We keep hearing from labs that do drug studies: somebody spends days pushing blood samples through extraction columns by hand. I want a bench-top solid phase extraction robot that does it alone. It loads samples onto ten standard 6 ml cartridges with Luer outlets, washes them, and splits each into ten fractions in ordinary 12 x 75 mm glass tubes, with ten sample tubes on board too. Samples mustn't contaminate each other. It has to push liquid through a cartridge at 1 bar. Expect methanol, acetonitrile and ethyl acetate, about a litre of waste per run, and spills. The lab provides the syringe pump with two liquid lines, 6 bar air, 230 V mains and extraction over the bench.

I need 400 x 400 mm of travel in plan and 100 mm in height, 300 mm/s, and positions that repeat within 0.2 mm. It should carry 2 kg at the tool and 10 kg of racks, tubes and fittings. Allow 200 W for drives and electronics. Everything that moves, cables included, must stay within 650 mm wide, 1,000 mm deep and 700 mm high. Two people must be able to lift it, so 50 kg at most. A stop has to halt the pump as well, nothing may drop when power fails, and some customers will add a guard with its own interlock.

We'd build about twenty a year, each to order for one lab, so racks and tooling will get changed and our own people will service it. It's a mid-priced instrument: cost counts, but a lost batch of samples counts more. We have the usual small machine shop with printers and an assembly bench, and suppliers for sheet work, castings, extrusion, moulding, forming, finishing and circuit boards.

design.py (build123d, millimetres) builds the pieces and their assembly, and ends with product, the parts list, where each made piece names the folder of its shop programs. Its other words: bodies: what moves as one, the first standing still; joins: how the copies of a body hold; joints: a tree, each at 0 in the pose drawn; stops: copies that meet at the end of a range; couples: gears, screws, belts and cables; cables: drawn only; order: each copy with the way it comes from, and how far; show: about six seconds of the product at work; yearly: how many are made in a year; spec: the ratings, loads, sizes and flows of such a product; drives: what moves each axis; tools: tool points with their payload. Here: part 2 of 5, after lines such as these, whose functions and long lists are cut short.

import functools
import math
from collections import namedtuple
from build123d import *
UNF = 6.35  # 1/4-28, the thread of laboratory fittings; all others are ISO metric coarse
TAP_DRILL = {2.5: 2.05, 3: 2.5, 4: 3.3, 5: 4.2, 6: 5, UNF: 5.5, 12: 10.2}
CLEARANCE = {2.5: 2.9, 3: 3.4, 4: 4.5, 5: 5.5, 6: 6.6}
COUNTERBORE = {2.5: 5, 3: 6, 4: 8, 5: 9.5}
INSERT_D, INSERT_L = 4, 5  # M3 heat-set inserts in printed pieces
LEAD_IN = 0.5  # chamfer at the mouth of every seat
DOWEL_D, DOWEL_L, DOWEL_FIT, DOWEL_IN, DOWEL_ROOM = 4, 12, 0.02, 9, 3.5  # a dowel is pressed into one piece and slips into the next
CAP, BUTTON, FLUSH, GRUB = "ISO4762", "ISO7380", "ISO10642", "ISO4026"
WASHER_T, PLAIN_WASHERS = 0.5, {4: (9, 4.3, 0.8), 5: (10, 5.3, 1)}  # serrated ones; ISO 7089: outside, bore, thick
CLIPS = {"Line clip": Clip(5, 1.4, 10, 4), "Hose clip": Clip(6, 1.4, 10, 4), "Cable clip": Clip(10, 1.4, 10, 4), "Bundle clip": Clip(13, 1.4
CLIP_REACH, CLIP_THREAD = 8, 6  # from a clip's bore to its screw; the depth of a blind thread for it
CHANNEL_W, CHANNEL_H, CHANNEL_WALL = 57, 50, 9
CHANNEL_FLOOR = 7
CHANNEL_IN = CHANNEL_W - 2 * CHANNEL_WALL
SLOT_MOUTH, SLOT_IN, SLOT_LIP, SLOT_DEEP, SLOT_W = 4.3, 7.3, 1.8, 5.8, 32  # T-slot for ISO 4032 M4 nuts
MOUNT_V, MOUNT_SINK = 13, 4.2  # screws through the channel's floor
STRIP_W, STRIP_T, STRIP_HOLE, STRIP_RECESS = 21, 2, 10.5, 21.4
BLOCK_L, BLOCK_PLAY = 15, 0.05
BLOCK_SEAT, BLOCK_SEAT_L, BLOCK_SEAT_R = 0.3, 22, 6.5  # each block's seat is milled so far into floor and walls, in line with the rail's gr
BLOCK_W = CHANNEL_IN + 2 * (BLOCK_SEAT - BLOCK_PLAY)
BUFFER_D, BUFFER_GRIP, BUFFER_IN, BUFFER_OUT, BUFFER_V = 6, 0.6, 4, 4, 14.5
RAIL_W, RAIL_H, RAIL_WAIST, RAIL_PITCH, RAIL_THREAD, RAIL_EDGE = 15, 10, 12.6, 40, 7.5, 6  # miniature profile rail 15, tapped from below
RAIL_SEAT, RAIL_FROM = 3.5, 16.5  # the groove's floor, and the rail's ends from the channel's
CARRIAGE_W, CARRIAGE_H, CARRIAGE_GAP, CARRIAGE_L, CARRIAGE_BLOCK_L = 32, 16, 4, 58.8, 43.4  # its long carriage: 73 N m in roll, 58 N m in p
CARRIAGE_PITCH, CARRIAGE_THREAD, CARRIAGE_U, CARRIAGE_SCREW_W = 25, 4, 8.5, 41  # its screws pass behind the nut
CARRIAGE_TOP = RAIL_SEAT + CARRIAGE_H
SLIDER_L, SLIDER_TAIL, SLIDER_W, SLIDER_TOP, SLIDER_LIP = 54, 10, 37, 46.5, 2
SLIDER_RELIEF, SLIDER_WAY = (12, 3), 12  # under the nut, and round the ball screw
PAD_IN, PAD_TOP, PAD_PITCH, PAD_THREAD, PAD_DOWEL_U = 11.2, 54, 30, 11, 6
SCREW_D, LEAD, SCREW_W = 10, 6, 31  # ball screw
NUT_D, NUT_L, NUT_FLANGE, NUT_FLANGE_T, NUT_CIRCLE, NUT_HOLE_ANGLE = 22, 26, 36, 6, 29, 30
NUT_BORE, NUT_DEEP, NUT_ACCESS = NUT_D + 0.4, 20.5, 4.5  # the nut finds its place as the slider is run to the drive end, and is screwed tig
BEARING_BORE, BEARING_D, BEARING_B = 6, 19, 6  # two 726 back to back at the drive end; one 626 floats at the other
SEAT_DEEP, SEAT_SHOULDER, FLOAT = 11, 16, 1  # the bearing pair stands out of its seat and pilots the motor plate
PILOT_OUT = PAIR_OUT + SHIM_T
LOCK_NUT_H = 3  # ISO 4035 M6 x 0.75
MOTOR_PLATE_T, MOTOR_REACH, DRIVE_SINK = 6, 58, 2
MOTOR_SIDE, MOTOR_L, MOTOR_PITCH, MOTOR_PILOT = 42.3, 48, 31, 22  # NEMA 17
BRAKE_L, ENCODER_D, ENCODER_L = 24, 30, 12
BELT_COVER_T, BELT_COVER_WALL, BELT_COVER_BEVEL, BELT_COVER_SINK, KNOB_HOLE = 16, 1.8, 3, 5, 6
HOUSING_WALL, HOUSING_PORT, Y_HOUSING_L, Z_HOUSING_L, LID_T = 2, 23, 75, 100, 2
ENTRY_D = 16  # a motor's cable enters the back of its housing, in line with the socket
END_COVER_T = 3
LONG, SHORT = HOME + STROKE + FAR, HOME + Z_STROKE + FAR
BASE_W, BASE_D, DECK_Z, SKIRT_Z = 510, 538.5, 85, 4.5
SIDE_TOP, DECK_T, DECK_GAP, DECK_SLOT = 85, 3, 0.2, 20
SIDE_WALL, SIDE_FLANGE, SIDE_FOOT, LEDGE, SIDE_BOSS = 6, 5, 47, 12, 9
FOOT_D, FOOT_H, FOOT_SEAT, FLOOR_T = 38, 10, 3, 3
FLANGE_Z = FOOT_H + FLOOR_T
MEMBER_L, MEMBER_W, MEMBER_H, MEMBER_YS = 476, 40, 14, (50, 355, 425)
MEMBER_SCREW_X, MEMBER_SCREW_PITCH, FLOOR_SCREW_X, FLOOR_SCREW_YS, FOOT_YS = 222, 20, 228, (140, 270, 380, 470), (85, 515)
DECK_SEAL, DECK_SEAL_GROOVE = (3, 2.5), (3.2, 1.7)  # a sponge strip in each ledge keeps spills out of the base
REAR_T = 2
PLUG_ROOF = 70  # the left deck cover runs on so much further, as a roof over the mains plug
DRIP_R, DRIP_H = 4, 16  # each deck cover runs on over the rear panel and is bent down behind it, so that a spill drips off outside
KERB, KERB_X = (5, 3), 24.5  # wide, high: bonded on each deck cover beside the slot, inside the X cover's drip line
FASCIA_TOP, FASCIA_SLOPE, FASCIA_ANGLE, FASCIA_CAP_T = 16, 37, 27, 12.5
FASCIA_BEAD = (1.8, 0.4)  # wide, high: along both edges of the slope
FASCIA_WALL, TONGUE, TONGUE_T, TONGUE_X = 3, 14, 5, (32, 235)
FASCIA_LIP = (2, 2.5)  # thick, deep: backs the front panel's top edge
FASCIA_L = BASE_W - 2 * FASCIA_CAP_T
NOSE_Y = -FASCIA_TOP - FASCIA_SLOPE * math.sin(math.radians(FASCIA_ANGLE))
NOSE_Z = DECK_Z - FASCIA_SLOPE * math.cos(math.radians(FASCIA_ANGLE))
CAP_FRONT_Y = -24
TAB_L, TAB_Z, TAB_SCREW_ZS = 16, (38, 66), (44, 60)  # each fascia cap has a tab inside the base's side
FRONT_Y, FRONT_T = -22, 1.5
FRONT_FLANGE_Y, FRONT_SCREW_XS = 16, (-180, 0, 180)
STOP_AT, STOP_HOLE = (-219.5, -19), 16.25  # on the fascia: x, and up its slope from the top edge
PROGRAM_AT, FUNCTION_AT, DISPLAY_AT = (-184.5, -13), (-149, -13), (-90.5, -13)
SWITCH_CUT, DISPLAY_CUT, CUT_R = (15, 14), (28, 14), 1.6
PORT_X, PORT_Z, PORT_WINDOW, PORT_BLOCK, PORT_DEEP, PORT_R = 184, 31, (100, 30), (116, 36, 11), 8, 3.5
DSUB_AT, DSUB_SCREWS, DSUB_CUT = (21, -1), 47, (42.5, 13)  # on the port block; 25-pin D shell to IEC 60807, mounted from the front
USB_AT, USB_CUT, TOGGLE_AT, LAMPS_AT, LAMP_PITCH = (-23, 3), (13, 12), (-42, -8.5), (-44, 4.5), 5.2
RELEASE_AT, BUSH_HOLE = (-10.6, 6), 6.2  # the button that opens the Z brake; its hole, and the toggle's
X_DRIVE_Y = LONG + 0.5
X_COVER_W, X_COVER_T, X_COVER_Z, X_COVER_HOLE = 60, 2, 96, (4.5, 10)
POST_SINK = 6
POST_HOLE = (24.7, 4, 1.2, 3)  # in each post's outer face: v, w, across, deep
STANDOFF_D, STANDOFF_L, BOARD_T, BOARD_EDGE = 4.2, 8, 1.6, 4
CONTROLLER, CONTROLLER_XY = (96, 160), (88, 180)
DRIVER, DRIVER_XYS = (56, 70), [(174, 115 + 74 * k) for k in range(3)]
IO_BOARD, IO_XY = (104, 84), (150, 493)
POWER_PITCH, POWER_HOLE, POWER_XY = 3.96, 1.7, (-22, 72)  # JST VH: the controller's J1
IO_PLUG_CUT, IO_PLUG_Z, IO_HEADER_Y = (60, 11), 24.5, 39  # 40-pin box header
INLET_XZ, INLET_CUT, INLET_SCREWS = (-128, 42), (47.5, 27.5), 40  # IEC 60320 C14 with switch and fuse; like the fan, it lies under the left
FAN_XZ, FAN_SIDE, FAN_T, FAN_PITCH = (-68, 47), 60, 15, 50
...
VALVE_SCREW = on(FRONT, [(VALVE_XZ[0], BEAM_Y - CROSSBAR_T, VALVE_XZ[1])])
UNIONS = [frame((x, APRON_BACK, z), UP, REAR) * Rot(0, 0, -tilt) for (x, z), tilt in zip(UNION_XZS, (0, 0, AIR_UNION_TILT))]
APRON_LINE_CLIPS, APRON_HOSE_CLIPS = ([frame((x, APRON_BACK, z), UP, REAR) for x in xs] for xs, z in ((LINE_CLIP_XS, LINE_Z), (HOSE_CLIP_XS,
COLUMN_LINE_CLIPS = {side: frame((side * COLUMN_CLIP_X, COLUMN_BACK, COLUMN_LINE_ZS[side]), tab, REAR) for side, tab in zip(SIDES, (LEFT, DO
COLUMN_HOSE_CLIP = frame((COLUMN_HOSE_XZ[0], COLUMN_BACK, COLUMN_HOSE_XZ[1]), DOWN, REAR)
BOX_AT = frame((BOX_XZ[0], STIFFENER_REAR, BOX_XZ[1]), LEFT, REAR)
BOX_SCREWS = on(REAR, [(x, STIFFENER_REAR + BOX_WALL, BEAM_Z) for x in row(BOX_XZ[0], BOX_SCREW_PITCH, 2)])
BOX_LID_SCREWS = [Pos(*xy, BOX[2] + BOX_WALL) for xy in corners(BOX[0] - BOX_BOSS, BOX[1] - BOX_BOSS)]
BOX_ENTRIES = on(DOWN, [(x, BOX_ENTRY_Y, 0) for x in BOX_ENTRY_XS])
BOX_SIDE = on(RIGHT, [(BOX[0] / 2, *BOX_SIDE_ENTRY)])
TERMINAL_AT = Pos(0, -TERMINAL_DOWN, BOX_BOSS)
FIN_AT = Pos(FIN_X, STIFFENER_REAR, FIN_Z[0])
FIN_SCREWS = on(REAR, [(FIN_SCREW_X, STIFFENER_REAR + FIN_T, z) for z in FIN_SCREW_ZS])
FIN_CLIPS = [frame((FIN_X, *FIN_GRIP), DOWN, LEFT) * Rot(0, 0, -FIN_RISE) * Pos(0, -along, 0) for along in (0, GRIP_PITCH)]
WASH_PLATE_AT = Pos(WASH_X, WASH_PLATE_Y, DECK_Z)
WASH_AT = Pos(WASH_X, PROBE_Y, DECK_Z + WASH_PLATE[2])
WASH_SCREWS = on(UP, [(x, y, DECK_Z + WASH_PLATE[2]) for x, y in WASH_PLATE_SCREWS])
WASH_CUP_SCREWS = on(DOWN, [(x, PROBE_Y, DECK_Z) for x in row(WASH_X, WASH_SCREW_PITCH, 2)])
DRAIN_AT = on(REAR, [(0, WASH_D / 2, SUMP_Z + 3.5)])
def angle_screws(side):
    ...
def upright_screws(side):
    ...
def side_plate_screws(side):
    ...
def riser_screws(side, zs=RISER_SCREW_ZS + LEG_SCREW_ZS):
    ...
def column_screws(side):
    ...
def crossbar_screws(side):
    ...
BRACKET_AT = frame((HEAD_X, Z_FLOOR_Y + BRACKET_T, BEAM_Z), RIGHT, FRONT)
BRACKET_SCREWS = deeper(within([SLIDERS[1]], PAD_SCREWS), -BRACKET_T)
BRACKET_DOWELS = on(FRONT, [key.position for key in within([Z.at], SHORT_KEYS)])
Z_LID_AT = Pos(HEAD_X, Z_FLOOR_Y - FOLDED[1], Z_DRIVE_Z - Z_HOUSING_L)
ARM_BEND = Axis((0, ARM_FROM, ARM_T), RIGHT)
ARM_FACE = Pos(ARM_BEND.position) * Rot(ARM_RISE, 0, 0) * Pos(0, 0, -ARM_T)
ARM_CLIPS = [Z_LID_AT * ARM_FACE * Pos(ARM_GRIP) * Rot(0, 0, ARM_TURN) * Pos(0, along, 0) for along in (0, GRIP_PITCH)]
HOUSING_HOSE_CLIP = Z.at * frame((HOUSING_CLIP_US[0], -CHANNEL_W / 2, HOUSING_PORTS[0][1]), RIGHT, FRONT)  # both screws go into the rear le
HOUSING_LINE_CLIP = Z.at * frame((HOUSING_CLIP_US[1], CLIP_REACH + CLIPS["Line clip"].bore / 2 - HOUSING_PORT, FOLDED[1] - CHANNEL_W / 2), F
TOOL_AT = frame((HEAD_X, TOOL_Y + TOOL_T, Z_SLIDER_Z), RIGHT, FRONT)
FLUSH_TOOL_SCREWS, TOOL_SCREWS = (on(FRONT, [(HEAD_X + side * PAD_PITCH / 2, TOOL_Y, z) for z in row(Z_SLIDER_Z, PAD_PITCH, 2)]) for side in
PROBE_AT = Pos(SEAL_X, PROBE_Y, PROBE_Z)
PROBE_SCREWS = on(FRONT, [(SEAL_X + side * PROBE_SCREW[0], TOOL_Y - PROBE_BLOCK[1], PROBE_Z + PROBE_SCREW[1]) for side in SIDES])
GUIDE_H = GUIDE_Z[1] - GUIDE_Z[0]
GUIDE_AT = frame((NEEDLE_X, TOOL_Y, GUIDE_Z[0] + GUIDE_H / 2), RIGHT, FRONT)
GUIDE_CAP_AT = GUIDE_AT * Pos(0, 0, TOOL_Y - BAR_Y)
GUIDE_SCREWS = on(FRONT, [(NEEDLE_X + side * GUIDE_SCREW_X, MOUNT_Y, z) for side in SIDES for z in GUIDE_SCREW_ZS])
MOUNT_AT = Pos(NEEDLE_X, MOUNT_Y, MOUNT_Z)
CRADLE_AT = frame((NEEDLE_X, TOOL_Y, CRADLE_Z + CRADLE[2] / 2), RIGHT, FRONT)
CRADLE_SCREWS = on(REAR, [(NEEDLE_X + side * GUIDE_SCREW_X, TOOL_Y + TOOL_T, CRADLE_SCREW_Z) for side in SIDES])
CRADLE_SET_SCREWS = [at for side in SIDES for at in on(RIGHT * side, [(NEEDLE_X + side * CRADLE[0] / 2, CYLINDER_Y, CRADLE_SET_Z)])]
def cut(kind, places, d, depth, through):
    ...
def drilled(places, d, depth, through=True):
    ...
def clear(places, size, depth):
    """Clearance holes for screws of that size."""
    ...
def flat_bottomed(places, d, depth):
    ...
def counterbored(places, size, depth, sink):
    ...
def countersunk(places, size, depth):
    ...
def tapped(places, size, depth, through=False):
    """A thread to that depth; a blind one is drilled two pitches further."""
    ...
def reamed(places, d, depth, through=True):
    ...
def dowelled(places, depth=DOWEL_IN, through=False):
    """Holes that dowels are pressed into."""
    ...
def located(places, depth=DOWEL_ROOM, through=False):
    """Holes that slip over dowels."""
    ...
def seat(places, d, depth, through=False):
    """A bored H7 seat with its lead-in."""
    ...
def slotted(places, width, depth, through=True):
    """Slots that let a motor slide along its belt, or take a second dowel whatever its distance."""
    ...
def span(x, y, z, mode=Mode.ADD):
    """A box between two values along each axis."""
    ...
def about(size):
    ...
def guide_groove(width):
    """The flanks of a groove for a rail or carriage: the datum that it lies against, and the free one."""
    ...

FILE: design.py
def rod(d, z0, z1, mode=Mode.ADD):
    with Locations((0, 0, (z0 + z1) / 2)):
        return Cylinder(d / 2, abs(z1 - z0), mode=mode)


def outline(points, mode=Mode.ADD):
    """A polygon in the current sketch, whichever way round its points run."""
    area = sum(a[0] * b[1] - a[1] * b[0] for a, b in zip(points, points[1:] + points[:1]))
    return Polygon(*(points if area > 0 else points[::-1]), align=None, mode=mode)


def t_slot(mouth, inside, lip, deep):
    """Outline of a T-slot that opens toward +y at the origin."""
    half = [(mouth / 2, 0), (mouth / 2, -lip), (inside / 2, -lip), (inside / 2, -deep)]
    return half + [(-x, y) for x, y in half[::-1]]


# ================================================================ made pieces: the axes
def channel_section():
    with BuildSketch() as section:
        Rectangle(CHANNEL_W, CHANNEL_H, align=(Align.CENTER, Align.MIN))
        fillet(section.vertices(), 1)
        with Locations((0, CHANNEL_FLOOR)):
            Rectangle(CHANNEL_IN, CHANNEL_H, align=(Align.CENTER, Align.MIN), mode=Mode.SUBTRACT)
        for side in SIDES:
            with Locations(Location((side * CHANNEL_W / 2, SLOT_W), -90 * side)):
                outline(t_slot(SLOT_MOUTH, SLOT_IN, SLOT_LIP, SLOT_DEEP), Mode.SUBTRACT)
    return section.sketch


def make_channel(length=LONG, mounts=LONG_MOUNTS):
    """A long one is screwed and dowelled through its floor as the X axis, and through one wall as the Y axis."""
    profile = channel_section()
    with BuildPart() as channel:
        with BuildSketch(Plane.YZ):
            add(profile)
        extrude(amount=length)
        span((0, length), guide_groove(RAIL_W), (RAIL_SEAT, CHANNEL_FLOOR), Mode.SUBTRACT)
        with BuildSketch(Plane.XY.offset(CHANNEL_FLOOR - BLOCK_SEAT)):
            with Locations(*ends(length)):
                RectangleRounded(2 * BLOCK_SEAT_L, CHANNEL_IN + 2 * BLOCK_SEAT, BLOCK_SEAT_R)
        extrude(amount=CHANNEL_H, mode=Mode.SUBTRACT)
        countersunk(rail_screws(length), 4, CHANNEL_FLOOR)
        counterbored(mount_screws(mounts), 4, CHANNEL_FLOOR, MOUNT_SINK + WASHER_T)
        tapped(facing(deeper([CARRIAGE_STOP_AT], CHANNEL_FLOOR)), 3, CHANNEL_FLOOR, through=True)
        counterbored(within(ends(length), BLOCK_SCREWS), 4, CHANNEL_WALL, SLOT_DEEP)
        if length == LONG:
            located(LONG_KEYS[:1], CHANNEL_FLOOR, through=True)
            slotted(LONG_KEYS[1:], DOWEL_D + DOWEL_FIT, CHANNEL_FLOOR)
            located(WALL_KEYS[:1], CHANNEL_WALL, through=True)
            slotted(WALL_KEYS[1:], DOWEL_D + DOWEL_FIT, CHANNEL_WALL)
            tapped(WALL_SCREWS, 4, CHANNEL_WALL, through=True)
        else:
            located(SHORT_KEYS, CHANNEL_FLOOR, through=True)
    return channel.part


def make_z_channel():
    return make_channel(SHORT, SHORT_MOUNTS)


def make_slider():
    """Sits on the carriage against one of two lips, and reaches past the cover strip with two pads."""
    front, tail = -SLIDER_L / 2, SLIDER_L / 2 + SLIDER_TAIL
    with BuildPart() as slider:
        span((front, tail), about(SLIDER_W), (CARRIAGE_TOP - SLIDER_LIP, PAD_TOP))
        span((front, tail), about(2 * PAD_IN), (SLIDER_TOP, PAD_TOP), Mode.SUBTRACT)
        span((SLIDER_L / 2, tail), about(SLIDER_W), (SLIDER_TOP, PAD_TOP), Mode.SUBTRACT)
        span((front, tail), guide_groove(CARRIAGE_W), (0, CARRIAGE_TOP), Mode.SUBTRACT)
        span((front, tail), about(SLIDER_RELIEF[0]), (0, CARRIAGE_TOP + SLIDER_RELIEF[1]), Mode.SUBTRACT)
        drilled([NUT_AT], SLIDER_WAY, tail - front)
        seat([NUT_AT], NUT_BORE, NUT_DEEP)
        tapped(deeper(within([NUT_AT], NUT_SCREWS), NUT_FLANGE_T), 3, 7)
        counterbored(CARRIAGE_SCREWS, 3, PAD_TOP - CARRIAGE_TOP, PAD_TOP - CARRIAGE_SCREW_W)
        tapped(PAD_SCREWS, 4, PAD_THREAD)
        dowelled(PAD_DOWELS)
    return slider.part


def make_bearing_block():
    with BuildPart() as block:
        span((0, BLOCK_L), about(BLOCK_W), (CHANNEL_FLOOR - BLOCK_SEAT, CHANNEL_H))
        span((0, BLOCK_L), about(STRIP_RECESS), (CHANNEL_H - STRIP_T, CHANNEL_H), Mode.SUBTRACT)
        bore = on(LEFT, [(0, 0, SCREW_W)])
        drilled(bore, SEAT_SHOULDER, BLOCK_L)
        seat(bore, BEARING_D, SEAT_DEEP)
        drilled(deeper(within(bore, NUT_SCREWS), NUT_FLANGE_T), NUT_ACCESS, BLOCK_L)
        tapped(BLOCK_FACE_HOLES, 3, 8)
        tapped(deeper(BLOCK_SCREWS, (CHANNEL_W - BLOCK_W) / 2), 4, 6)
        tapped(on(UP, [(STRIP_HOLE, 0, CHANNEL_H - STRIP_T)]), 3, 4.8)
        flat_bottomed(BUFFER_AT, BUFFER_D, BUFFER_IN)
    return block.part


def drive_holes(motor):
    """What every motor plate has: the bearings' clamp, and slots for the motor's pilot and screws."""
    bore = on(RIGHT, [(0, 0, SCREW_W)])
    drilled(bore, SEAT_SHOULDER, MOTOR_PLATE_T)
    flat_bottomed(bore, BEARING_D, PILOT_OUT)
    counterbored(PLATE_SCREWS, 3, MOTOR_PLATE_T, DRIVE_SINK)
    slotted(along_belt(motor, RIGHT, [(0, *motor)]), MOTOR_PILOT + 0.2, MOTOR_PLATE_T)
    slotted(motor_screws(motor), CLEARANCE[3], MOTOR_PLATE_T)
    slotted(motor_screws(motor), COUNTERBORE[3], DRIVE_SINK, through=False)


def make_motor_plate():
    with BuildPart() as plate:
        span((-MOTOR_PLATE_T, 0), about(CHANNEL_W), (-MOTOR_REACH, CHANNEL_H))
        fillet(plate.edges().filter_by(Axis.X), 1)
        drive_holes(FOLDED)
        countersunk(HOUSING_SCREWS, 4, MOTOR_PLATE_T)
        tapped(deeper(BELT_COVER_SCREWS, BELT_COVER_T), 3, MOTOR_PLATE_T, through=True)
    return plate.part


def make_x_motor_plate():
    with BuildPart() as plate:
        span((-MOTOR_PLATE_T, 0), (-CHANNEL_W / 2, BESIDE[0] + MOTOR_SIDE / 2 + 1), (BESIDE[1] - MOTOR_SIDE / 2 - 1, CHANNEL_H - 1))
        fillet(plate.edges().filter_by(Axis.X), 3)
        drive_holes(BESIDE)
    return plate.part


def make_belt_cover():
    outside, wall = -MOTOR_PLATE_T - BELT_COVER_T, BELT_COVER_WALL
    with BuildPart() as room:
        span((outside + wall, 0), about(CHANNEL_W - 2 * wall), (wall - MOTOR_REACH, CHANNEL_H - wall))
        chamfer(room.edges().group_by(Axis.X)[0], BELT_COVER_BEVEL - wall / 2)
    with BuildPart() as cover:
        span((outside, -MOTOR_PLATE_T), about(CHANNEL_W), (-MOTOR_REACH, CHANNEL_H))
        chamfer(cover.edges().group_by(Axis.X)[0], BELT_COVER_BEVEL)
        add(room.part, mode=Mode.SUBTRACT)
        with Locations(*deeper(BELT_COVER_SCREWS, wall)):
            Box(9, 9, BELT_COVER_T - wall, align=HIGH)
        counterbored(BELT_COVER_SCREWS, 3, BELT_COVER_T, BELT_COVER_SINK)
        drilled(on(LEFT, [(outside, 0, SCREW_W)]), KNOB_HOLE, wall)  # a screwdriver turns the screw's slotted end through this hole (on Z, while the release button holds the brake open)
    return cover.part


def make_motor_housing(length=Y_HOUSING_L, brake=0):
    with BuildPart() as housing:
        with BuildSketch(Plane.YZ):
            with Locations(FOLDED):
                RectangleRounded(CHANNEL_W, CHANNEL_W, 2)
                RectangleRounded(CHANNEL_W - 2 * HOUSING_WALL, CHANNEL_W - 2 * HOUSING_WALL, 1, mode=Mode.SUBTRACT)
            with Locations(*HOUSING_PORTS):
                RectangleRounded(8, 8, 2)
        extrude(amount=length)
        tapped(deeper(HOUSING_SCREWS, MOTOR_PLATE_T) + within([Pos(length, 0, 0)], lid_screws(0)), 4, 12)
        drilled(entry(brake), ENTRY_D, HOUSING_WALL)
        if brake:
            tapped(own(Z.at, clip_screws("Hose clip", [HOUSING_HOSE_CLIP]) + clip_screws("Line clip", [HOUSING_LINE_CLIP])), 4, CLIP_THREAD)
    return housing.part


def make_z_motor_housing():
    return make_motor_housing(Z_HOUSING_L, BRAKE_L)


def make_housing_lid():
    with BuildPart() as lid:
        with BuildSketch(Plane.YZ):
            with Locations(FOLDED):
                RectangleRounded(CHANNEL_W, CHANNEL_W, 2)
        extrude(amount=LID_T)
        clear(lid_screws(LID_T), 4, LID_T)
    return lid.part


def make_z_housing_lid():
    with BuildPart() as lid:
        with BuildSketch():
            RectangleRounded(CHANNEL_W, CHANNEL_W, 2)
            Rectangle(ARM_W, ARM_FROM, align=(Align.CENTER, Align.MIN))
        extrude(amount=-ARM_T)
        revolve(lid.faces().sort_by(Axis.Y)[-1], ARM_BEND, ARM_RISE)
        with BuildSketch(Plane(ARM_FACE)) as arm:
            Rectangle(ARM_W, ARM_L, align=(Align.CENTER, Align.MIN))
            fillet(arm.vertices().group_by(Axis.Y)[-1], ARM_R)
        extrude(amount=-ARM_T)
        clear(own(Z_LID_AT, within(LIDS[1:], lid_screws(ARM_T))), 4, ARM_T)
        for name, at in zip(("Cable clip", "Bundle clip"), own(Z_LID_AT, ARM_CLIPS)):
            tapped(clip_screws(name, [at]), CLIPS[name].screw, ARM_T, through=True)
    return lid.part


def make_end_cover():
    with BuildPart() as cover:
        span((-END_COVER_T, 0), about(CHANNEL_W), (0, CHANNEL_H))
        fillet(cover.edges().filter_by(Axis.X), 1)
        countersunk(END_COVER_SCREWS, 3, END_COVER_T)
    return cover.part


def make_cover_strip(length=LONG):
    with BuildPart() as strip:
        span((0, length), about(STRIP_W), (CHANNEL_H - STRIP_T, CHANNEL_H))
        clear(strip_screws(length), 3, STRIP_T)
    return strip.part


def make_z_cover_strip():
    return make_cover_strip(SHORT)


# ================================================================ made pieces: the base
def make_base_side(side):
    inner, under, flange = SIDE_TOP + LEDGE, DECK_Z - DECK_T - SIDE_FLANGE, FLANGE_Z + SIDE_FLANGE
    points = [(0, SKIRT_Z), (0, DECK_Z), (SIDE_TOP, DECK_Z), (SIDE_TOP, DECK_Z - DECK_T), (inner, DECK_Z - DECK_T), (inner, under), (SIDE_TOP - SIDE_FLANGE, under),
              (SIDE_TOP - SIDE_FLANGE, DECK_Z - SIDE_FLANGE), (SIDE_WALL, DECK_Z - SIDE_FLANGE), (SIDE_WALL, flange), (SIDE_FOOT, flange), (SIDE_FOOT, FLANGE_Z), (SIDE_WALL, FLANGE_Z), (SIDE_WALL, SKIRT_Z)]
    at = SIDE_AT[side]
    with BuildPart() as rail:
        with BuildSketch(Plane.XZ) as section:
            outline([(-side * x, z) for x, z in points])
            fillet(section.vertices().group_by(Axis.X)[0 if side < 0 else -1], 1)
            with Locations(*[(-side * (SIDE_WALL + SIDE_BOSS / 2), z) for z in PORT_ZS]):
                Rectangle(SIDE_BOSS, SIDE_BOSS)
            with Locations((-side * (SIDE_TOP + DECK_SEAL_GROOVE[0] / 2), DECK_Z - DECK_T - DECK_SEAL_GROOVE[1] / 2)):
                Rectangle(*DECK_SEAL_GROOVE, mode=Mode.SUBTRACT)
        extrude(amount=-BASE_D)
        countersunk(own(at, member_screws(side)), 5, SIDE_FLANGE)
        tapped(own(at, deeper(floor_screws(side), FLOOR_T)), 4, SIDE_FLANGE, through=True)
        tapped(own(at, deeper(feet(side), FLOOR_T)), 5, SIDE_FLANGE, through=True)
        tapped(own(at, deeper(rear_screws(side), REAR_T)), 4, 12)
        countersunk(own(at, tab_screws(side)), 3, SIDE_WALL)
        countersunk(own(at, fascia_screws(side)), 3, SIDE_FLANGE)
        tapped(own(at, deeper(deck_screws(side), DECK_T)), 3, SIDE_FLANGE, through=True)
        tapped(own(at, deeper(angle_screws(side), ANGLE_T)), 5, SIDE_FLANGE, through=True)
        tapped(own(at, deeper(side_plate_screws(side), LEG_T)), 5, SIDE_WALL, through=True)
        if side < 0:
            tapped(own(at, deeper(WASH_SCREWS, WASH_PLATE[2])), 4, SIDE_FLANGE, through=True)
    return rail.part


def make_left_side():
    return make_base_side(-1)


def make_right_side():
    return make_base_side(1)


def make_cross_member():
    with BuildPart() as member:
        Box(MEMBER_L, MEMBER_W, MEMBER_H, align=LOW)
        tapped(on(UP, [(x, y, MEMBER_H) for x, y in corners(2 * MEMBER_SCREW_X, MEMBER_SCREW_PITCH)]), 5, MEMBER_H, through=True)
        tapped(on(UP, [(side * MOUNT_V, 0, MEMBER_H) for side in SIDES]), 4, MEMBER_H, through=True)
        tapped(clip_screws("Hose clip", MEMBER_CLIP), 4, CLIP_THREAD)
        clear(MEMBER_BOND, 4, MEMBER_H)
        dowelled(MEMBER_DOWEL)
    return member.part

def make_floor():
    with BuildPart() as floor:
        with BuildSketch():
            with Locations((0, BASE_D / 2)):
                RectangleRounded(BASE_W - 2 * SIDE_WALL - 2, BASE_D, 3)
            with Locations(*[(VENT_XY[0], y) for y in row(VENT_XY[1], VENT_PITCH, VENTS)], *[(0, y) for y in DRAIN_YS]):
                SlotOverall(*VENT, mode=Mode.SUBTRACT)
        extrude(amount=FLOOR_T)
        clear(own(FLOOR_AT, both(floor_screws) + SUPPLY_SCREWS), 4, FLOOR_T)
        clear(own(FLOOR_AT, both(feet)), 5, FLOOR_T)
        tapped(own(FLOOR_AT, deeper(FRONT_SCREWS, FRONT_T)), 3, FLOOR_T, through=True)
        drilled(on(DOWN, [(x, y, 0) for x, y in BOARD_HOLES]), STANDOFF_D, FLOOR_T)
        drilled(own(FLOOR_AT, facing(BOND_POSTS)), BOND_POST_D, FLOOR_T)
        drilled(own(FLOOR_AT, facing([FLOOR_STUD, *DECK_LEAD_STUDS.values()])), STUD_D, FLOOR_T)
    return floor.part


def make_rear_panel():
    with BuildPart() as panel:
        with BuildSketch():
            with Locations((0, (FOOT_H + DECK_Z) / 2)):
                RectangleRounded(BASE_W, DECK_Z - FOOT_H, 1)
            with Locations((0, DECK_Z)):  # the deck covers pass over it
                Rectangle(BASE_W - 2 * SIDE_TOP, 2 * (DECK_T + DECK_GAP), mode=Mode.SUBTRACT)
            with Locations(INLET_XZ):
                RectangleRounded(*INLET_CUT, 1, mode=Mode.SUBTRACT)
            with Locations((IO_XY[0], IO_PLUG_Z)):
                RectangleRounded(*IO_PLUG_CUT, 1, mode=Mode.SUBTRACT)
            for y in row(0, 7, 7):  # the fan's guard
                with Locations((FAN_XZ[0], FAN_XZ[1] + y)):
                    SlotOverall(2 * math.sqrt((FAN_SIDE / 2 - 2) ** 2 - y * y), 4.5, mode=Mode.SUBTRACT)
        extrude(amount=REAR_T)
        clear(own(REAR_AT, both(rear_screws) + FAN_SCREWS), 4, REAR_T)
        drilled(own(REAR_AT, REAR_ENTRIES), ENTRY_D, REAR_T)
        drilled(own(REAR_AT, [GUARD_AT]), GUARD_HOLE, REAR_T)
        drilled(own(REAR_AT, [KNOB_AT]), KNOB_HOLE, REAR_T)
        clear(own(REAR_AT, within([INLET_AT], INLET_HOLES)), 3, REAR_T)
        drilled(own(REAR_AT, deeper([PANEL_STUD], -REAR_T)), STUD_D, REAR_T)
    return panel.part


def deck_plan(side, length):
    outer, post, (front, rear) = BASE_W / 2 - SIDE_TOP - DECK_GAP, X_COVER_W / 2 + DECK_GAP, SLOT_YS
    points = [(post, DECK_GAP), (outer, DECK_GAP), (outer, length), (DECK_GAP, length), (DECK_GAP, X_DRIVE_Y + DECK_GAP), (post, X_DRIVE_Y + DECK_GAP),
              (post, rear), (DECK_SLOT, rear), (DECK_SLOT, front), (post, front)]
    with BuildSketch() as plan:
        outline([(side * x, y) for x, y in points])
    return plan.sketch


def make_deck_cover(side):
    rear = BASE_D + REAR_T + (PLUG_ROOF if side < 0 else 0)
    plan = deck_plan(side, rear)
    with BuildPart() as cover:
        extrude(plan, amount=DECK_T, dir=UP)
        revolve(cover.faces().sort_by(Axis.Y)[-1], Axis((0, rear, -DRIP_R), LEFT), 90)
        extrude(cover.faces().sort_by(Axis.Z)[0], amount=DRIP_H - DRIP_R - DECK_T)
        countersunk(own(DECK_AT, deck_screws(side)), 3, DECK_T)
        drilled(own(DECK_AT, deeper([DECK_STUDS[side]], -DECK_T)), STUD_D, DECK_T)
    return cover.part


def make_left_deck_cover():
    return make_deck_cover(-1)


def make_right_deck_cover():
    return make_deck_cover(1)


def make_kerb():
    with BuildPart() as kerb:
        span(about(KERB[0]), SLOT_YS, (0, KERB[1]))
    return kerb.part


def make_fascia():
    lean, tongue_top = math.radians(FASCIA_ANGLE), DECK_Z - DECK_T - SIDE_FLANGE
    behind = lambda z: -FASCIA_TOP - (DECK_Z - z) * math.tan(lean) + (FASCIA_BEAD[1] + FASCIA_WALL) / math.cos(lean)
    sill, roof, (lip_t, lip_deep), lip_y = NOSE_Z + FASCIA_WALL - 0.5, DECK_Z - FASCIA_WALL, FASCIA_LIP, FRONT_Y + FRONT_T + DECK_GAP
    with BuildPart() as fascia:
        with BuildSketch(Plane.YZ) as section:
            outline([(0, DECK_Z), (-FASCIA_TOP, DECK_Z), (NOSE_Y, NOSE_Z), (lip_y, NOSE_Z), (lip_y, NOSE_Z - lip_deep), (lip_y + lip_t, NOSE_Z - lip_deep),
                     (lip_y + lip_t, sill - 1.5), (lip_y, sill), (behind(sill), sill), (behind(roof), roof),
                     (-FASCIA_WALL, roof), (-FASCIA_WALL, tongue_top - TONGUE_T), (TONGUE, tongue_top - TONGUE_T), (TONGUE, tongue_top), (0, tongue_top)])
            fillet([section.vertices().sort_by_distance((y, z, 0))[0] for y, z in ((-FASCIA_TOP, DECK_Z), (NOSE_Y, NOSE_Z))], 0.8)
        extrude(amount=FASCIA_L / 2, both=True)
        with Locations(FASCIA_EDGE * Pos(0, -FASCIA_SLOPE / 2)):
            Box(FASCIA_L, FASCIA_SLOPE - 2 * FASCIA_BEAD[0], 2 * FASCIA_BEAD[1], mode=Mode.SUBTRACT)
        with BuildSketch(Plane.XY.offset(tongue_top)):  # the tongue stays only between the X channel and the base's side walls
            with Locations((0, TONGUE)):
                Rectangle(2 * TONGUE_X[0], 2 * TONGUE)
            with Locations(*[(side * (TONGUE_X[1] + TONGUE), TONGUE) for side in SIDES]):
                Rectangle(2 * TONGUE, 2 * TONGUE)
        extrude(amount=-TONGUE_T, mode=Mode.SUBTRACT)
        with BuildSketch(Plane(FASCIA_FACE)):
            with Locations(PROGRAM_AT, FUNCTION_AT):
                RectangleRounded(*SWITCH_CUT, CUT_R)
            with Locations(DISPLAY_AT):
                RectangleRounded(*DISPLAY_CUT, CUT_R)
        extrude(amount=-FASCIA_WALL - 0.5, mode=Mode.SUBTRACT)
        drilled([FASCIA_FACE * Pos(STOP_AT)], STOP_HOLE, FASCIA_WALL)
        tapped(on(DOWN, [at.position - UP * (SIDE_FLANGE + TONGUE_T) for at in both(fascia_screws)]), 3, TONGUE_T, through=True)
    return fascia.part


def make_fascia_cap(side):
    with BuildPart() as cap:
        with BuildSketch(Plane.YZ) as section:
            outline([(0, SKIRT_Z), (0, DECK_Z), (-FASCIA_TOP, DECK_Z), (NOSE_Y, NOSE_Z), (CAP_FRONT_Y, NOSE_Z), (CAP_FRONT_Y, SKIRT_Z)])
            fillet([section.vertices().sort_by_distance((y, z, 0))[0] for y, z in ((-FASCIA_TOP, DECK_Z), (NOSE_Y, NOSE_Z), (CAP_FRONT_Y, SKIRT_Z))], 0.8)
        extrude(amount=-side * FASCIA_CAP_T)
        span((-side * SIDE_WALL, -side * FASCIA_CAP_T), (0, TAB_L), TAB_Z)
        drilled(own(SIDE_AT[side], deeper(tab_screws(side), SIDE_WALL)), INSERT_D, FASCIA_CAP_T - SIDE_WALL)
    return cap.part


def make_left_fascia_cap():
    return make_fascia_cap(-1)


def make_right_fascia_cap():
    return make_fascia_cap(1)


def make_front_panel():
    low, top = FOOT_H - FRONT_T, NOSE_Z - DECK_GAP
    with BuildPart() as panel:
        with BuildSketch(Plane.YZ) as section:
            outline([(FRONT_Y, top), (FRONT_Y, low), (FRONT_FLANGE_Y, low), (FRONT_FLANGE_Y, FOOT_H), (FRONT_Y + FRONT_T, FOOT_H), (FRONT_Y + FRONT_T, top)])
            fillet(section.vertices().sort_by_distance((FRONT_Y, low, 0))[0], 2 * FRONT_T)
            fillet(section.vertices().sort_by_distance((FRONT_Y + FRONT_T, FOOT_H, 0))[0], FRONT_T)
        extrude(amount=FASCIA_L / 2 - DECK_GAP, both=True)
        with BuildSketch(Plane(PORT_AT)):
            RectangleRounded(*PORT_WINDOW, PORT_R)
        extrude(amount=FRONT_T, mode=Mode.SUBTRACT)
        clear(FRONT_SCREWS, 3, FRONT_T)
        clear(PORT_SCREWS, 3, FRONT_T)
    return panel.part


def make_port_block():
    floor, wall = [Pos(0, 0, -PORT_DEEP)], PORT_BLOCK[2] - PORT_DEEP
    with BuildPart() as block:
        Box(*PORT_BLOCK, align=HIGH)
        with BuildSketch():
            RectangleRounded(*PORT_WINDOW, PORT_R)
        extrude(amount=-PORT_DEEP, mode=Mode.SUBTRACT)
        with BuildSketch():
            with Locations(DSUB_AT):
                RectangleRounded(*DSUB_CUT, CUT_R)
            with Locations(USB_AT):
                RectangleRounded(*USB_CUT, CUT_R)
        extrude(amount=-PORT_BLOCK[2], mode=Mode.SUBTRACT)
        reamed(within(floor, LAMPS), 3, wall)
        drilled(within(floor, [Pos(TOGGLE_AT), Pos(RELEASE_AT)]), BUSH_HOLE, wall)
        tapped(within(floor, JACK_SCREWS), 3, wall, through=True)
        tapped(own(PORT_AT, deeper(PORT_SCREWS, FRONT_T)), 3, 6)
    return block.part


def make_cover_post():
    with BuildPart() as post:
        span((0, BLOCK_L), about(X_COVER_W), (0, POST_H))
        counterbored(POST_SCREW, 3, POST_H, POST_SINK)
        tapped(deeper(X_COVER_SCREWS, X_COVER_T), 3, 7)
        drilled(POST_HOLES, *POST_HOLE[2:], through=False)
    return post.part


def make_x_cover():
    with BuildPart() as cover:
        span((0, LONG), about(X_COVER_W), (0, X_COVER_T))
        clear(own(X_COVER_AT, within(POSTS, X_COVER_SCREWS)), 3, X_COVER_T)
    return cover.part


def make_board(size, power_pins=()):
    with BuildPart() as board:
        Box(*size, BOARD_T, align=LOW)
        drilled(on(UP, [(*xy, BOARD_T) for xy in corners(size[0] - 2 * BOARD_EDGE, size[1] - 2 * BOARD_EDGE)]), 3.2, BOARD_T)
        if power_pins:
            drilled(on(UP, [(*xy, BOARD_T) for xy in power_pins]), POWER_HOLE, BOARD_T)
    return board.part


def make_controller_board():
    return make_board(CONTROLLER, [(x, POWER_XY[1]) for x in row(POWER_XY[0], POWER_PITCH, 2)])


def make_driver_board():
    return make_board(DRIVER)


def make_io_board():
    return make_board(IO_BOARD)


# ================================================================ made pieces: the table
def make_saddle():
    """Reaches round the X cover, from the slider's pads to the table."""
    with BuildPart() as saddle:
        Box(SLIDER_L, SADDLE_W, SADDLE_H, align=LOW)
        span(about(SLIDER_L), about(SADDLE_W - 2 * SADDLE_PAD), (SADDLE_T, SADDLE_H), Mode.SUBTRACT)
        with Locations(*[(0, side * KERB_X) for side in SIDES]):
            Box(SLIDER_L, *KERB_WAY, align=LOW, mode=Mode.SUBTRACT)
        counterbored(on(UP, [(*xy, SADDLE_T) for xy in corners(PAD_PITCH, PAD_PITCH)]), 4, SADDLE_T, MOUNT_SINK)
        tapped(own(SADDLE_AT, deeper(TABLE_SCREWS, TABLE_T)), 5, SADDLE_H, through=True)
        dowelled(own(SADDLE_AT, deeper(DOWELS, TABLE_T)), SADDLE_H, through=True)
        located(deeper(PAD_DOWELS, PAD_TOP - SADDLE_T), SADDLE_T, through=True)
    return saddle.part


def make_table():
    with BuildPart() as table:
        span(TABLE_X, [y - SLIDER_Y for y in TABLE_Y], (0, TABLE_T))
        fillet(table.edges().filter_by(Axis.Z), 1)
        countersunk(own(TABLE_AT, TABLE_SCREWS), 5, TABLE_T)
        located(own(TABLE_AT, DOWELS), TABLE_T, through=True)
        tapped(own(TABLE_AT, PEGS + RACK_PINS + deeper(NEST_SCREWS, NEST_T)), 3, TABLE_T, through=True)
    return table.part


def make_rack():
    front, (out, low, high), (lip, lip_h) = -RACK_L / 2, RACK_NOSE, RACK_LIP
    with BuildPart() as rack:
        with BuildSketch(Plane.YZ) as side:
            outline([(RACK_L / 2, 0), (RACK_L / 2, RACK_H), (front - lip, RACK_H), (front - lip, RACK_H - lip_h), (front, RACK_H - lip_h - 2 * lip),
                     (front, high + out), (front - out, high), (front - out, low), (front, 0)])
            fillet([v for v in side.vertices() if abs(v.X - front) < 0.01 and v.Y > 0], 4.5)
        extrude(amount=RACK_W / 2 + lip, both=True)
        for flank in SIDES:  # leaves a rim along the top
            span((flank * RACK_W / 2, flank * RACK_W), about(2 * RACK_L), (0, RACK_H - lip_h), Mode.SUBTRACT)
        with BuildSketch(Plane.XY.offset(RACK_H)):
            SlotCenterToCenter((RACK_PLACES - 1) * PLACE_PITCH, RACK_SLOT, rotation=90)
        extrude(amount=-SLEEVE_DEEP, mode=Mode.SUBTRACT)
        flat_bottomed(RACK_HOLES, SLEEVE_POCKET, SLEEVE_DEEP)
        flat_bottomed(RACK_HOLES, TUBE_POCKET, TUBE_DEEP)
        flat_bottomed(on(DOWN, [(0, RACK_KEY, 0)]), *RACK_SOCKET)
    return rack.part


def make_tube_holder():
    low, flare = SLEEVE_BORE / 2, SLEEVE_L * math.tan(math.radians(DRAFT))
    top = low + flare + SLEEVE_WALL
    with BuildPart() as holder:
        Cone(low + SLEEVE_WALL, top, SLEEVE_L, align=LOW)
        with BuildSketch(Plane.XY.offset(SLEEVE_L)) as ears:
            outline([(SLEEVE_EARS / 2 + 0.5, 0), (4, top + 0.1), (-4, top + 0.1), (-SLEEVE_EARS / 2 - 0.5, 0), (-4, -top - 0.1), (4, -top - 0.1)])
            fillet(ears.vertices(), 2)
            Circle(top + 0.1)
        extrude(amount=-SLEEVE_FLANGE_T)
        Cone(low, low + flare, SLEEVE_L, align=LOW, mode=Mode.SUBTRACT)
    return holder.part


def tray_form(inset):
    """The tray's outside, or its inside at an inset of one wall; it runs on above the rim."""
    lean, high = math.tan(math.radians(TRAY_DRAFT)), TRAY_H + 2 * TRAY_R
    length, width = (lambda z, size=size: size / 2 - (TRAY_H - z) * lean - inset for size in TRAY_TOP)
    well = lambda z: TRAY_BOTTOM_L / 2 + z * lean - inset
    step = TRAY_STEP + inset
    with BuildPart() as form:
        with BuildSketch(Plane.XZ) as side:
            half = [(well(inset), inset), (well(step), step), (length(step), step), (length(high), high)]
            outline(half + [(-x, z) for x, z in half[::-1]])
            fillet([v for v in side.vertices() if abs(abs(v.X) - well(step)) < 0.01], TRAY_R - TRAY_WALL + inset)
        extrude(amount=TRAY_TOP[1], both=True)
        with BuildSketch(Plane.YZ):
            outline([(-width(0), 0), (width(0), 0), (width(high), high), (-width(high), high)])
        extrude(amount=TRAY_TOP[0], both=True, mode=Mode.INTERSECT)
        tangent = lambda edge: edge.length > width(0) and abs(abs(edge.center().X) - well(step)) < TRAY_R and abs(edge.center().Z - step) < TRAY_R and abs(edge.center().Y) < 1
        fillet([edge for edge in form.edges() if edge.center().Z < high - 0.01 and not tangent(edge)], TRAY_R - inset)
    return form.part


def make_waste_tray():
    with BuildPart() as tray:
        add(tray_form(0))
        add(tray_form(TRAY_WALL), mode=Mode.SUBTRACT)
        split(bisect_by=Plane.XY.offset(TRAY_H), keep=Keep.BOTTOM)
    return tray.part


def make_tray_nest():
    x, front, rear = NEST_POCKET[0] / 2 + NEST_RIM, NEST_FRONT_Y - TRAY_Y, NEST_POCKET[1] / 2 + NEST_RIM / 2
    with BuildPart() as nest:
        with BuildSketch() as plan:
            outline([(-x - NEST_ARM, front), (x, front), (x, rear), (-x, rear), (-x, front + NEST_RIM), (-x - NEST_ARM, front + NEST_RIM)])
            fillet(plan.vertices().sort_by_distance((-x, front + NEST_RIM, 0))[0], 6.5)
        extrude(amount=NEST_T)
        with BuildSketch(Plane.XY.offset(NEST_FLOOR)):
            RectangleRounded(*NEST_POCKET, 6.5)
        extrude(amount=NEST_T, mode=Mode.SUBTRACT)
        countersunk(own(NEST_AT, NEST_SCREWS), 3, NEST_T)
    return nest.part


# ================================================================ made pieces: the bridge
def make_riser():
    at = RISER_AT[1]
    with BuildPart() as riser:
        with BuildSketch():
            RectangleRounded(RISER_W, RISER_D, 1.5)
            for side in SIDES:
                with Locations(Location((0, side * RISER_D / 2), 90 - 90 * side)):
                    outline(t_slot(*RISER_SLOT), Mode.SUBTRACT)
            with Locations(*corners(2 * RISER_FLUTE[0], RISER_D)):
                Circle(RISER_FLUTE[1] / 2, mode=Mode.SUBTRACT)
        extrude(amount=COLUMN_LOW - DECK_Z)
        tapped(own(at, deeper(riser_screws(1), LEG_T)), 5, 12)
        tapped(own(at, deeper(upright_screws(1), ANGLE_T)), 5, 9)
    return riser.part


def make_foot_angle():
    with BuildPart() as angle:
        with BuildSketch(Plane.XZ) as section:
            outline([(0, 0), (0, ANGLE_SIDE), (ANGLE_T, ANGLE_SIDE), (ANGLE_T, ANGLE_T), (ANGLE_SIDE, ANGLE_T), (ANGLE_SIDE, 0)])
            fillet([v for v in section.vertices() if v.X > 0 and v.Y > 0], ANGLE_R)
        extrude(amount=ANGLE_L / 2, both=True)
        clear(own(ANGLE_AT[1], angle_screws(1) + upright_screws(1)), 5, ANGLE_T)
    return angle.part


def make_side_plate():
    with BuildPart() as plate:
        span((0, LEG_T), about(SIDE_PLATE_W), [z - DECK_Z for z in SIDE_PLATE_Z])
        clear(own(SIDE_PLATE_AT[1], side_plate_screws(1) + riser_screws(1, RISER_SCREW_ZS)), 5, LEG_T)
    return plate.part


def make_column(side):
    at = COLUMN_AT[side]
    slot_x, inner, outer = side * COLUMN_SLOT_X - at.position.X, -side * COLUMN_W / 2, side * (COLUMN_W / 2 - LEG_T)
    with BuildPart() as column:
        with BuildSketch():
            RectangleRounded(COLUMN_W, COLUMN_D, 1)
            with Locations((side * (COLUMN_WALLS[0] - LEG_T) / 2, 0)):
                RectangleRounded(COLUMN_W - COLUMN_WALLS[0] - LEG_T, COLUMN_D - 2 * COLUMN_WALLS[1], 4, mode=Mode.SUBTRACT)
            with Locations(Location((slot_x, -COLUMN_D / 2), 180)):
                outline(t_slot(SLOT_MOUTH, SLOT_IN, SLOT_LIP, SLOT_DEEP), Mode.SUBTRACT)
        extrude(amount=LEG_LOW - COLUMN_TOP)
        span((inner, outer), about(COLUMN_D), (LEG_LOW - COLUMN_TOP, COLUMN_LOW - COLUMN_TOP), Mode.SUBTRACT)  # leaves the leg that the riser is screwed to
        with BuildSketch(Plane.XZ.offset(COLUMN_D / 2)):  # nuts for a user's fittings go in here
            with Locations((slot_x, 0)):
                RectangleRounded(NUT_ENTRY[0], 2 * NUT_ENTRY[1], NUT_ENTRY[2])
        extrude(amount=-SLOT_DEEP, mode=Mode.SUBTRACT)
        tapped(own(at, deeper(crossbar_screws(side), CROSSBAR_T + SLOT_DEEP)), 4, COLUMN_WALLS[1] - SLOT_DEEP, through=True)
        dowelled(own(at, COLUMN_DOWELS[side]))
        tapped(own(at, deeper(column_screws(side), BEAM_PLATE_T)), 5, 14)
        clear(own(at, riser_screws(side, LEG_SCREW_ZS)), 5, LEG_T)
        tapped(own(at, clip_screws("Line clip", [COLUMN_LINE_CLIPS[side]])), 4, CLIP_THREAD)
        if side > 0:
            tapped(own(at, clip_screws("Hose clip", [COLUMN_HOSE_CLIP])), 4, CLIP_THREAD)
    return column.part


def make_left_column():
    return make_column(-1)


def make_right_column():
    return make_column(1)


def make_beam_plate():
    with BuildPart() as plate:
        Box(BRIDGE_W, COLUMN_D, BEAM_PLATE_T, align=LOW)
        countersunk(own(BEAM_PLATE_AT, both(column_screws)), 5, BEAM_PLATE_T)
        counterbored(own(BEAM_PLATE_AT, BEAM_SCREWS), 4, BEAM_PLATE_T, BEAM_SCREW_SINK)
        dowelled(own(BEAM_PLATE_AT, BEAM_DOWELS), BEAM_PLATE_T, through=True)
    return plate.part


def make_beam_stiffener():
    with BuildPart() as stiffener:
        with BuildSketch(Plane.YZ):
            RectangleRounded(STIFFENER_D, STIFFENER_H, STIFFENER_R)
            Rectangle(STIFFENER_D - 2 * STIFFENER_WALL, STIFFENER_H - 2 * STIFFENER_WALL, mode=Mode.SUBTRACT)
        extrude(amount=STIFFENER_X[1] - STIFFENER_X[0])
        tapped(own(STIFFENER_AT, deeper(Y_MOUNTS, CHANNEL_FLOOR) + deeper(BOX_SCREWS, BOX_WALL) + deeper(FIN_SCREWS, FIN_T)), 4, STIFFENER_WALL, through=True)
    return stiffener.part


def make_cable_bracket():
    t = FIN_T
    with BuildPart() as bracket:
        with BuildSketch() as section:
            outline([(-FIN_FOOT, 0), (t, 0), (t, FIN_L), (0, FIN_L), (0, t), (-FIN_FOOT, t)])
            fillet(section.vertices().sort_by_distance((t, 0, 0))[0], 2 * t)
            fillet(section.vertices().sort_by_distance((0, t, 0))[0], t)
        extrude(amount=FIN_Z[1] - FIN_Z[0])
        fillet(bracket.edges().filter_by(Axis.X).group_by(Axis.Y)[-1], t)
        clear(own(FIN_AT, FIN_SCREWS), 4, t)
        for name, at in zip(("Cable clip", "Bundle clip"), own(FIN_AT, FIN_CLIPS)):
            tapped(clip_screws(name, [at]), CLIPS[name].screw, t, through=True)
    return bracket.part


def make_crossbar():
    with BuildPart() as bar:
        Box(BRIDGE_W, CROSSBAR_H, CROSSBAR_T, align=LOW)
        clear(own(CROSSBAR_AT, both(crossbar_screws)), 4, CROSSBAR_T)
        clear(own(CROSSBAR_AT, on(FRONT, [(x, BEAM_Y - CROSSBAR_T, z) for x in STANDOFF_XS for z in STANDOFF_ZS])), 5, CROSSBAR_T)
        clear(own(CROSSBAR_AT, VALVE_SCREW), 6, CROSSBAR_T)
        located(own(CROSSBAR_AT, facing(COLUMN_DOWELS[-1])))
        slotted(own(CROSSBAR_AT, facing(COLUMN_DOWELS[1])), DOWEL_D + DOWEL_FIT, DOWEL_ROOM, through=False)
    return bar.part


def make_apron():
    with BuildPart() as apron:
        with BuildSketch():
            RectangleRounded(APRON_L, APRON_Z[1] - APRON_Z[0], 2, align=(Align.CENTER, Align.MIN))
        extrude(amount=APRON_T)
        clear(own(APRON_AT, STANDOFF_SCREWS), 5, APRON_T)
        clear(own(APRON_AT, deeper(VALVE_SCREW, CROSSBAR_T)), 6, APRON_T)
        tapped(own(APRON_AT, UNIONS + clip_screws("Line clip", APRON_LINE_CLIPS) + clip_screws("Hose clip", APRON_HOSE_CLIPS)), 4, APRON_T, through=True)
    return apron.part


def make_standoff():
    with BuildPart() as standoff:
        Cylinder(STANDOFF_BAR_D / 2, STANDOFF_BAR_L, align=LOW)
        chamfer(standoff.edges().filter_by(GeomType.CIRCLE), LEAD_IN)
        tapped(on(UP, [(0, 0, STANDOFF_BAR_L)]), 5, STANDOFF_THREADS[0])
        tapped(on(DOWN, [(0, 0, 0)]), 3, STANDOFF_THREADS[1])
    return standoff.part

def make_holder_half(side):
    at = HOLDER_AT[side]
    with BuildPart() as half:
        Box(HOLDER_L, HOLDER_H, HOLDER_T, align=LOW if side < 0 else HIGH)
        with Locations(*[(x, 0, side * (HOLDER_BORE / 2 - HOLDER_GROOVE)) for x in row(0, LANE_PITCH, LANES)]):
            Cylinder(HOLDER_BORE / 2, HOLDER_H, rotation=(90, 0, 0), mode=Mode.SUBTRACT)
        if side < 0:
            drilled(own(at, deeper(HOLDER_SCREWS, -HOLDER_GAP - HOLDER_T)), KEY_HOLE, HOLDER_T)  # a key reaches the rear half's screws through these
            clear(own(at, THUMB_SCREWS), 4, HOLDER_T)
        else:
            counterbored(own(at, HOLDER_SCREWS), 3, HOLDER_T, HOLDER_SINK)
            tapped(own(at, deeper(THUMB_SCREWS, HOLDER_T + HOLDER_GAP)), 4, 11)
    return half.part


def make_holder_front():
    return make_holder_half(-1)


def make_holder_back():
    return make_holder_half(1)


def make_junction_box():
    with BuildPart() as box:
        with BuildSketch():
            RectangleRounded(BOX[0], BOX[1], 3)
        extrude(amount=BOX[2])
        span(about(BOX[0] - 2 * BOX_WALL), about(BOX[1] - 2 * BOX_WALL), (BOX_WALL, BOX[2]), Mode.SUBTRACT)
        with Locations(*deeper(BOX_LID_SCREWS, BOX_WALL)):
            Cylinder(BOX_BOSS / 2 - 0.3, BOX[2], align=HIGH)
        with Locations(TERMINAL_AT):
            Cylinder(BOX_BOSS / 2 + 2, BOX_BOSS, align=HIGH)
        for places, gland in zip((BOX_ENTRIES, BOX_SIDE), GLANDS.values()):
            drilled(places, gland.thread + GLAND_PLAY, BOX_WALL)
        clear(own(BOX_AT, BOX_SCREWS), 4, BOX_WALL)
        flat_bottomed(deeper(BOX_LID_SCREWS, BOX_WALL) + [TERMINAL_AT], INSERT_D, INSERT_L + 2)
    return box.part


def make_box_lid():
    with BuildPart() as lid:
        with BuildSketch():
            RectangleRounded(BOX[0], BOX[1], 3)
        extrude(amount=BOX_WALL)
        clear(deeper(BOX_LID_SCREWS, BOX[2]), 3, BOX_WALL)
    return lid.part


def make_wash_plate():
    with BuildPart() as plate:
        with BuildSketch():
            RectangleRounded(*WASH_PLATE[:2], 1)
        extrude(amount=WASH_PLATE[2])
        clear(own(WASH_PLATE_AT, WASH_SCREWS), 4, WASH_PLATE[2])
        countersunk(own(WASH_PLATE_AT, WASH_CUP_SCREWS), 3, WASH_PLATE[2])
    return plate.part


def make_wash_cup():
    """Catches what overflows the wash tube, and drains it at the rear."""
    with BuildPart() as cup:
        Cylinder(WASH_D / 2, WASH_H, align=LOW)
        rod(WASH_BORE, WASH_H - WASH_DEEP, WASH_H, Mode.SUBTRACT)
        chamfer(cup.edges().filter_by(GeomType.CIRCLE).group_by(Axis.Z)[-1] + cup.edges().group_by(Axis.Z)[0], LEAD_IN)
        rod(WASH_SUMP[0], SUMP_Z, WASH_H - WASH_DEEP, Mode.SUBTRACT)
        tapped(on(UP, [(0, 0, SUMP_Z)]), WASH_THREAD, WASH_TAPPED)
        tapped(own(WASH_AT, deeper(WASH_CUP_SCREWS, WASH_PLATE[2])), 3, 11)
        tapped(DRAIN_AT, UNF, (WASH_D - WASH_SUMP[0]) / 2 + 0.5, through=True)
    return cup.part


def make_wash_tube():
    with BuildPart() as tube:
        rod(WASH_THREAD, 0, WASH_SPIGOT_L - WASH_RELIEF[1])
        chamfer(tube.edges().group_by(Axis.Z)[0], 2 * LEAD_IN)
        rod(WASH_RELIEF[0], 0, WASH_SPIGOT_L)
        rod(WASH_TUBE_D, WASH_SPIGOT_L, WASH_TUBE_L)
        drilled(on(UP, [(0, 0, WASH_TUBE_L)]), WASH_WELL, WASH_WELL_DEEP, through=False)
        span(about(WASH_TUBE_D), about(WASH_SLOT[0]), (WASH_TUBE_L - WASH_SLOT[1], WASH_TUBE_L), Mode.SUBTRACT)
    return tube.part


# ================================================================ made pieces: head and tooling
def make_head_bracket():
    with BuildPart() as bracket:
        Box(CHANNEL_W, BRACKET_H, BRACKET_T, align=LOW)
        counterbored(own(BRACKET_AT, BRACKET_SCREWS), 4, BRACKET_T, BRACKET_SINK)
        tapped(own(BRACKET_AT, deeper(Z_MOUNTS, CHANNEL_FLOOR)), 4, BRACKET_T, through=True)
        located(own(BRACKET_AT, deeper(within([SLIDERS[1]], PAD_DOWELS), -BRACKET_T)), BRACKET_T, through=True)
        dowelled(own(BRACKET_AT, BRACKET_DOWELS), BRACKET_T, through=True)
    return bracket.part


def make_tool_plate():
    with BuildPart() as plate:
        span(about(TOOL_W), [z - Z_SLIDER_Z for z in TOOL_Z], (0, TOOL_T))
        clear(own(TOOL_AT, TOOL_SCREWS), 4, TOOL_T)
        countersunk(own(TOOL_AT, FLUSH_TOOL_SCREWS), 4, TOOL_T)
        tapped(own(TOOL_AT, deeper(GUIDE_SCREWS, TOOL_Y - MOUNT_Y)), 2.5, TOOL_T, through=True)
        tapped(own(TOOL_AT, deeper(PROBE_SCREWS, PROBE_BLOCK[1])), 3, TOOL_T, through=True)
        clear(own(TOOL_AT, CRADLE_SCREWS), 3, TOOL_T)
        located(own(TOOL_AT, facing(within([SLIDERS[2]], PAD_DOWELS))))
    return plate.part


def make_probe_block():
    """Carries the pad that seals on a cartridge, and leads solvent or air through it."""
    rear, top = TOOL_Y - PROBE_Y, on(UP, [(0, 0, PROBE_BLOCK[2])])
    with BuildPart() as block:
        span(about(PROBE_BLOCK[0]), (rear - PROBE_BLOCK[1], rear), (0, PROBE_BLOCK[2]))
        rod(SPIGOT_D, -SPIGOT_LIP_AT, 0)
        rod(SPIGOT_LIP[0], -SPIGOT_LIP_AT - SPIGOT_LIP[1], -SPIGOT_LIP_AT)
        chamfer(block.edges().group_by(Axis.Z)[0], LEAD_IN)
        rod(NOZZLE_D, -SPIGOT_L, 0)
        cut("port", top, UNF, PORT_THREAD, False)
        flat_bottomed(top, TAP_DRILL[UNF], PORT_FLOOR)
        drilled(on(DOWN, [(0, 0, -SPIGOT_L)]), PASSAGE, SPIGOT_L + PROBE_BLOCK[2] - PORT_FLOOR)
        clear(own(PROBE_AT, PROBE_SCREWS), 3, PROBE_BLOCK[1])
    return block.part


def make_bar_guide():
    thick = TOOL_Y - BAR_Y
    with BuildPart() as guide:
        Box(GUIDE_W, GUIDE_H, thick, align=LOW)
        span(about(BAR_W + BAR_PLAY), about(GUIDE_H), (thick - BAR_T - BAR_PLAY, thick), Mode.SUBTRACT)
        clear(own(GUIDE_AT, deeper(GUIDE_SCREWS, BAR_Y - MOUNT_Y)), 2.5, thick)
    return guide.part


def make_guide_cap():
    wide, bend_y = TUBE_WAY[0], TUBE_WAY_STRAIGHT - GUIDE_H / 2
    with BuildPart() as cap:
        Box(GUIDE_W, GUIDE_H, GUIDE_CAP_T, align=LOW)
        with BuildSketch():
            with Locations((TUBE_WAY_R, bend_y)):
                Circle(TUBE_WAY_R + wide / 2)
                Circle(TUBE_WAY_R - wide / 2, mode=Mode.SUBTRACT)
            with Locations((0, bend_y)):
                Rectangle(GUIDE_W, GUIDE_H, align=(Align.CENTER, Align.MIN), mode=Mode.INTERSECT)
                Rectangle(wide, TUBE_WAY_STRAIGHT, align=(Align.CENTER, Align.MAX))
        extrude(amount=TUBE_WAY[1], mode=Mode.SUBTRACT)
        clear(own(GUIDE_CAP_AT, deeper(GUIDE_SCREWS, MOUNT_T)), 2.5, GUIDE_CAP_T)
    return cap.part


def make_cylinder_mount():
    low, t = GUIDE_Z[0] - MOUNT_Z, MOUNT_T
    with BuildPart() as mount:
        with BuildSketch(Plane.YZ) as section:
            outline([(0, low), (t, low), (t, t), (-MOUNT_SHELF[1], t), (-MOUNT_SHELF[1], 0), (0, 0)])
            fillet(section.vertices().sort_by_distance((t, t, 0))[0], 2 * t)
            fillet(section.vertices().sort_by_distance((0, 0, 0))[0], t)
        extrude(amount=GUIDE_W / 2, both=True)
        span(about(MOUNT_SHELF[0]), (-MOUNT_SHELF[1], -3 * t), (0, t))
        drilled(on(UP, [(0, CYLINDER_Y - MOUNT_Y, t)]), CYLINDER_NOSE[0] + 0.2, t)
        clear(own(MOUNT_AT, GUIDE_SCREWS), 2.5, t)
    return mount.part


def make_needle_bar():
    """Its shelf takes the piston rod, its foot the needle."""
    high, t, y = BAR_Z[1] - BAR_Z[0], BAR_T, BAR_PLAY / 2
    with BuildPart() as bar:
        with BuildSketch(Plane.YZ) as section:
            outline([(-BAR_FOOT, 0), (y + t, 0), (y + t, high), (-BAR_SHELF, high), (-BAR_SHELF, high - t), (y, high - t), (y, t), (-BAR_FOOT, t)])
            fillet(section.vertices().group_by(Axis.X)[-1], 2 * t)
            fillet([section.vertices().sort_by_distance((y, z, 0))[0] for z in (t, high - t)], t)
        extrude(amount=BAR_W / 2, both=True)
        clear(on(UP, [(0, CYLINDER_Y - BAR_Y, high)]), 3, t)
        clear(on(DOWN, [(0, PROBE_Y - BAR_Y, 0)]), 3, t)
    return bar.part


def make_cradle():
    """Steadies the cylinder's lower end; the needle bar passes between its cheeks."""
    with BuildPart() as cradle:
        Box(CRADLE[0], CRADLE[2], CRADLE[1], align=LOW)
        span(about(CRADLE_GAP), about(CRADLE[2]), (CRADLE_BACK, CRADLE[1]), Mode.SUBTRACT)
        tapped(own(CRADLE_AT, deeper(CRADLE_SCREWS, TOOL_T)), 3, 7.5)
        tapped(own(CRADLE_AT, CRADLE_SET_SCREWS), 3, (CRADLE[0] - CRADLE_GAP) / 2, through=True)
    return cradle.part


# ================================================================ bought pieces: sizes from their standards and data sheets
HEADS = {CAP: {2.5: (4.5, 2.5, 2), 3: (5.5, 3, 2.5), 4: (7, 4, 3)}, BUTTON: {3: (5.7, 1.65, 2), 4: (7.6, 2.2, 2.5), 5: (9.5, 2.75, 3), 6: (10.5, 3.3, 4)}}  # across, high, key
KEYS = {FLUSH: {3: 2, 4: 2.5, 5: 3}, GRUB: {3: 1.5}}
NUTS = {3: (5.5, 2.4), 4: (7, 3.2), 6: (10, LOCK_NUT_H), 8: (13, 4)}  # across flats, high
NYLOC_H = {3: 4, 4: 5}
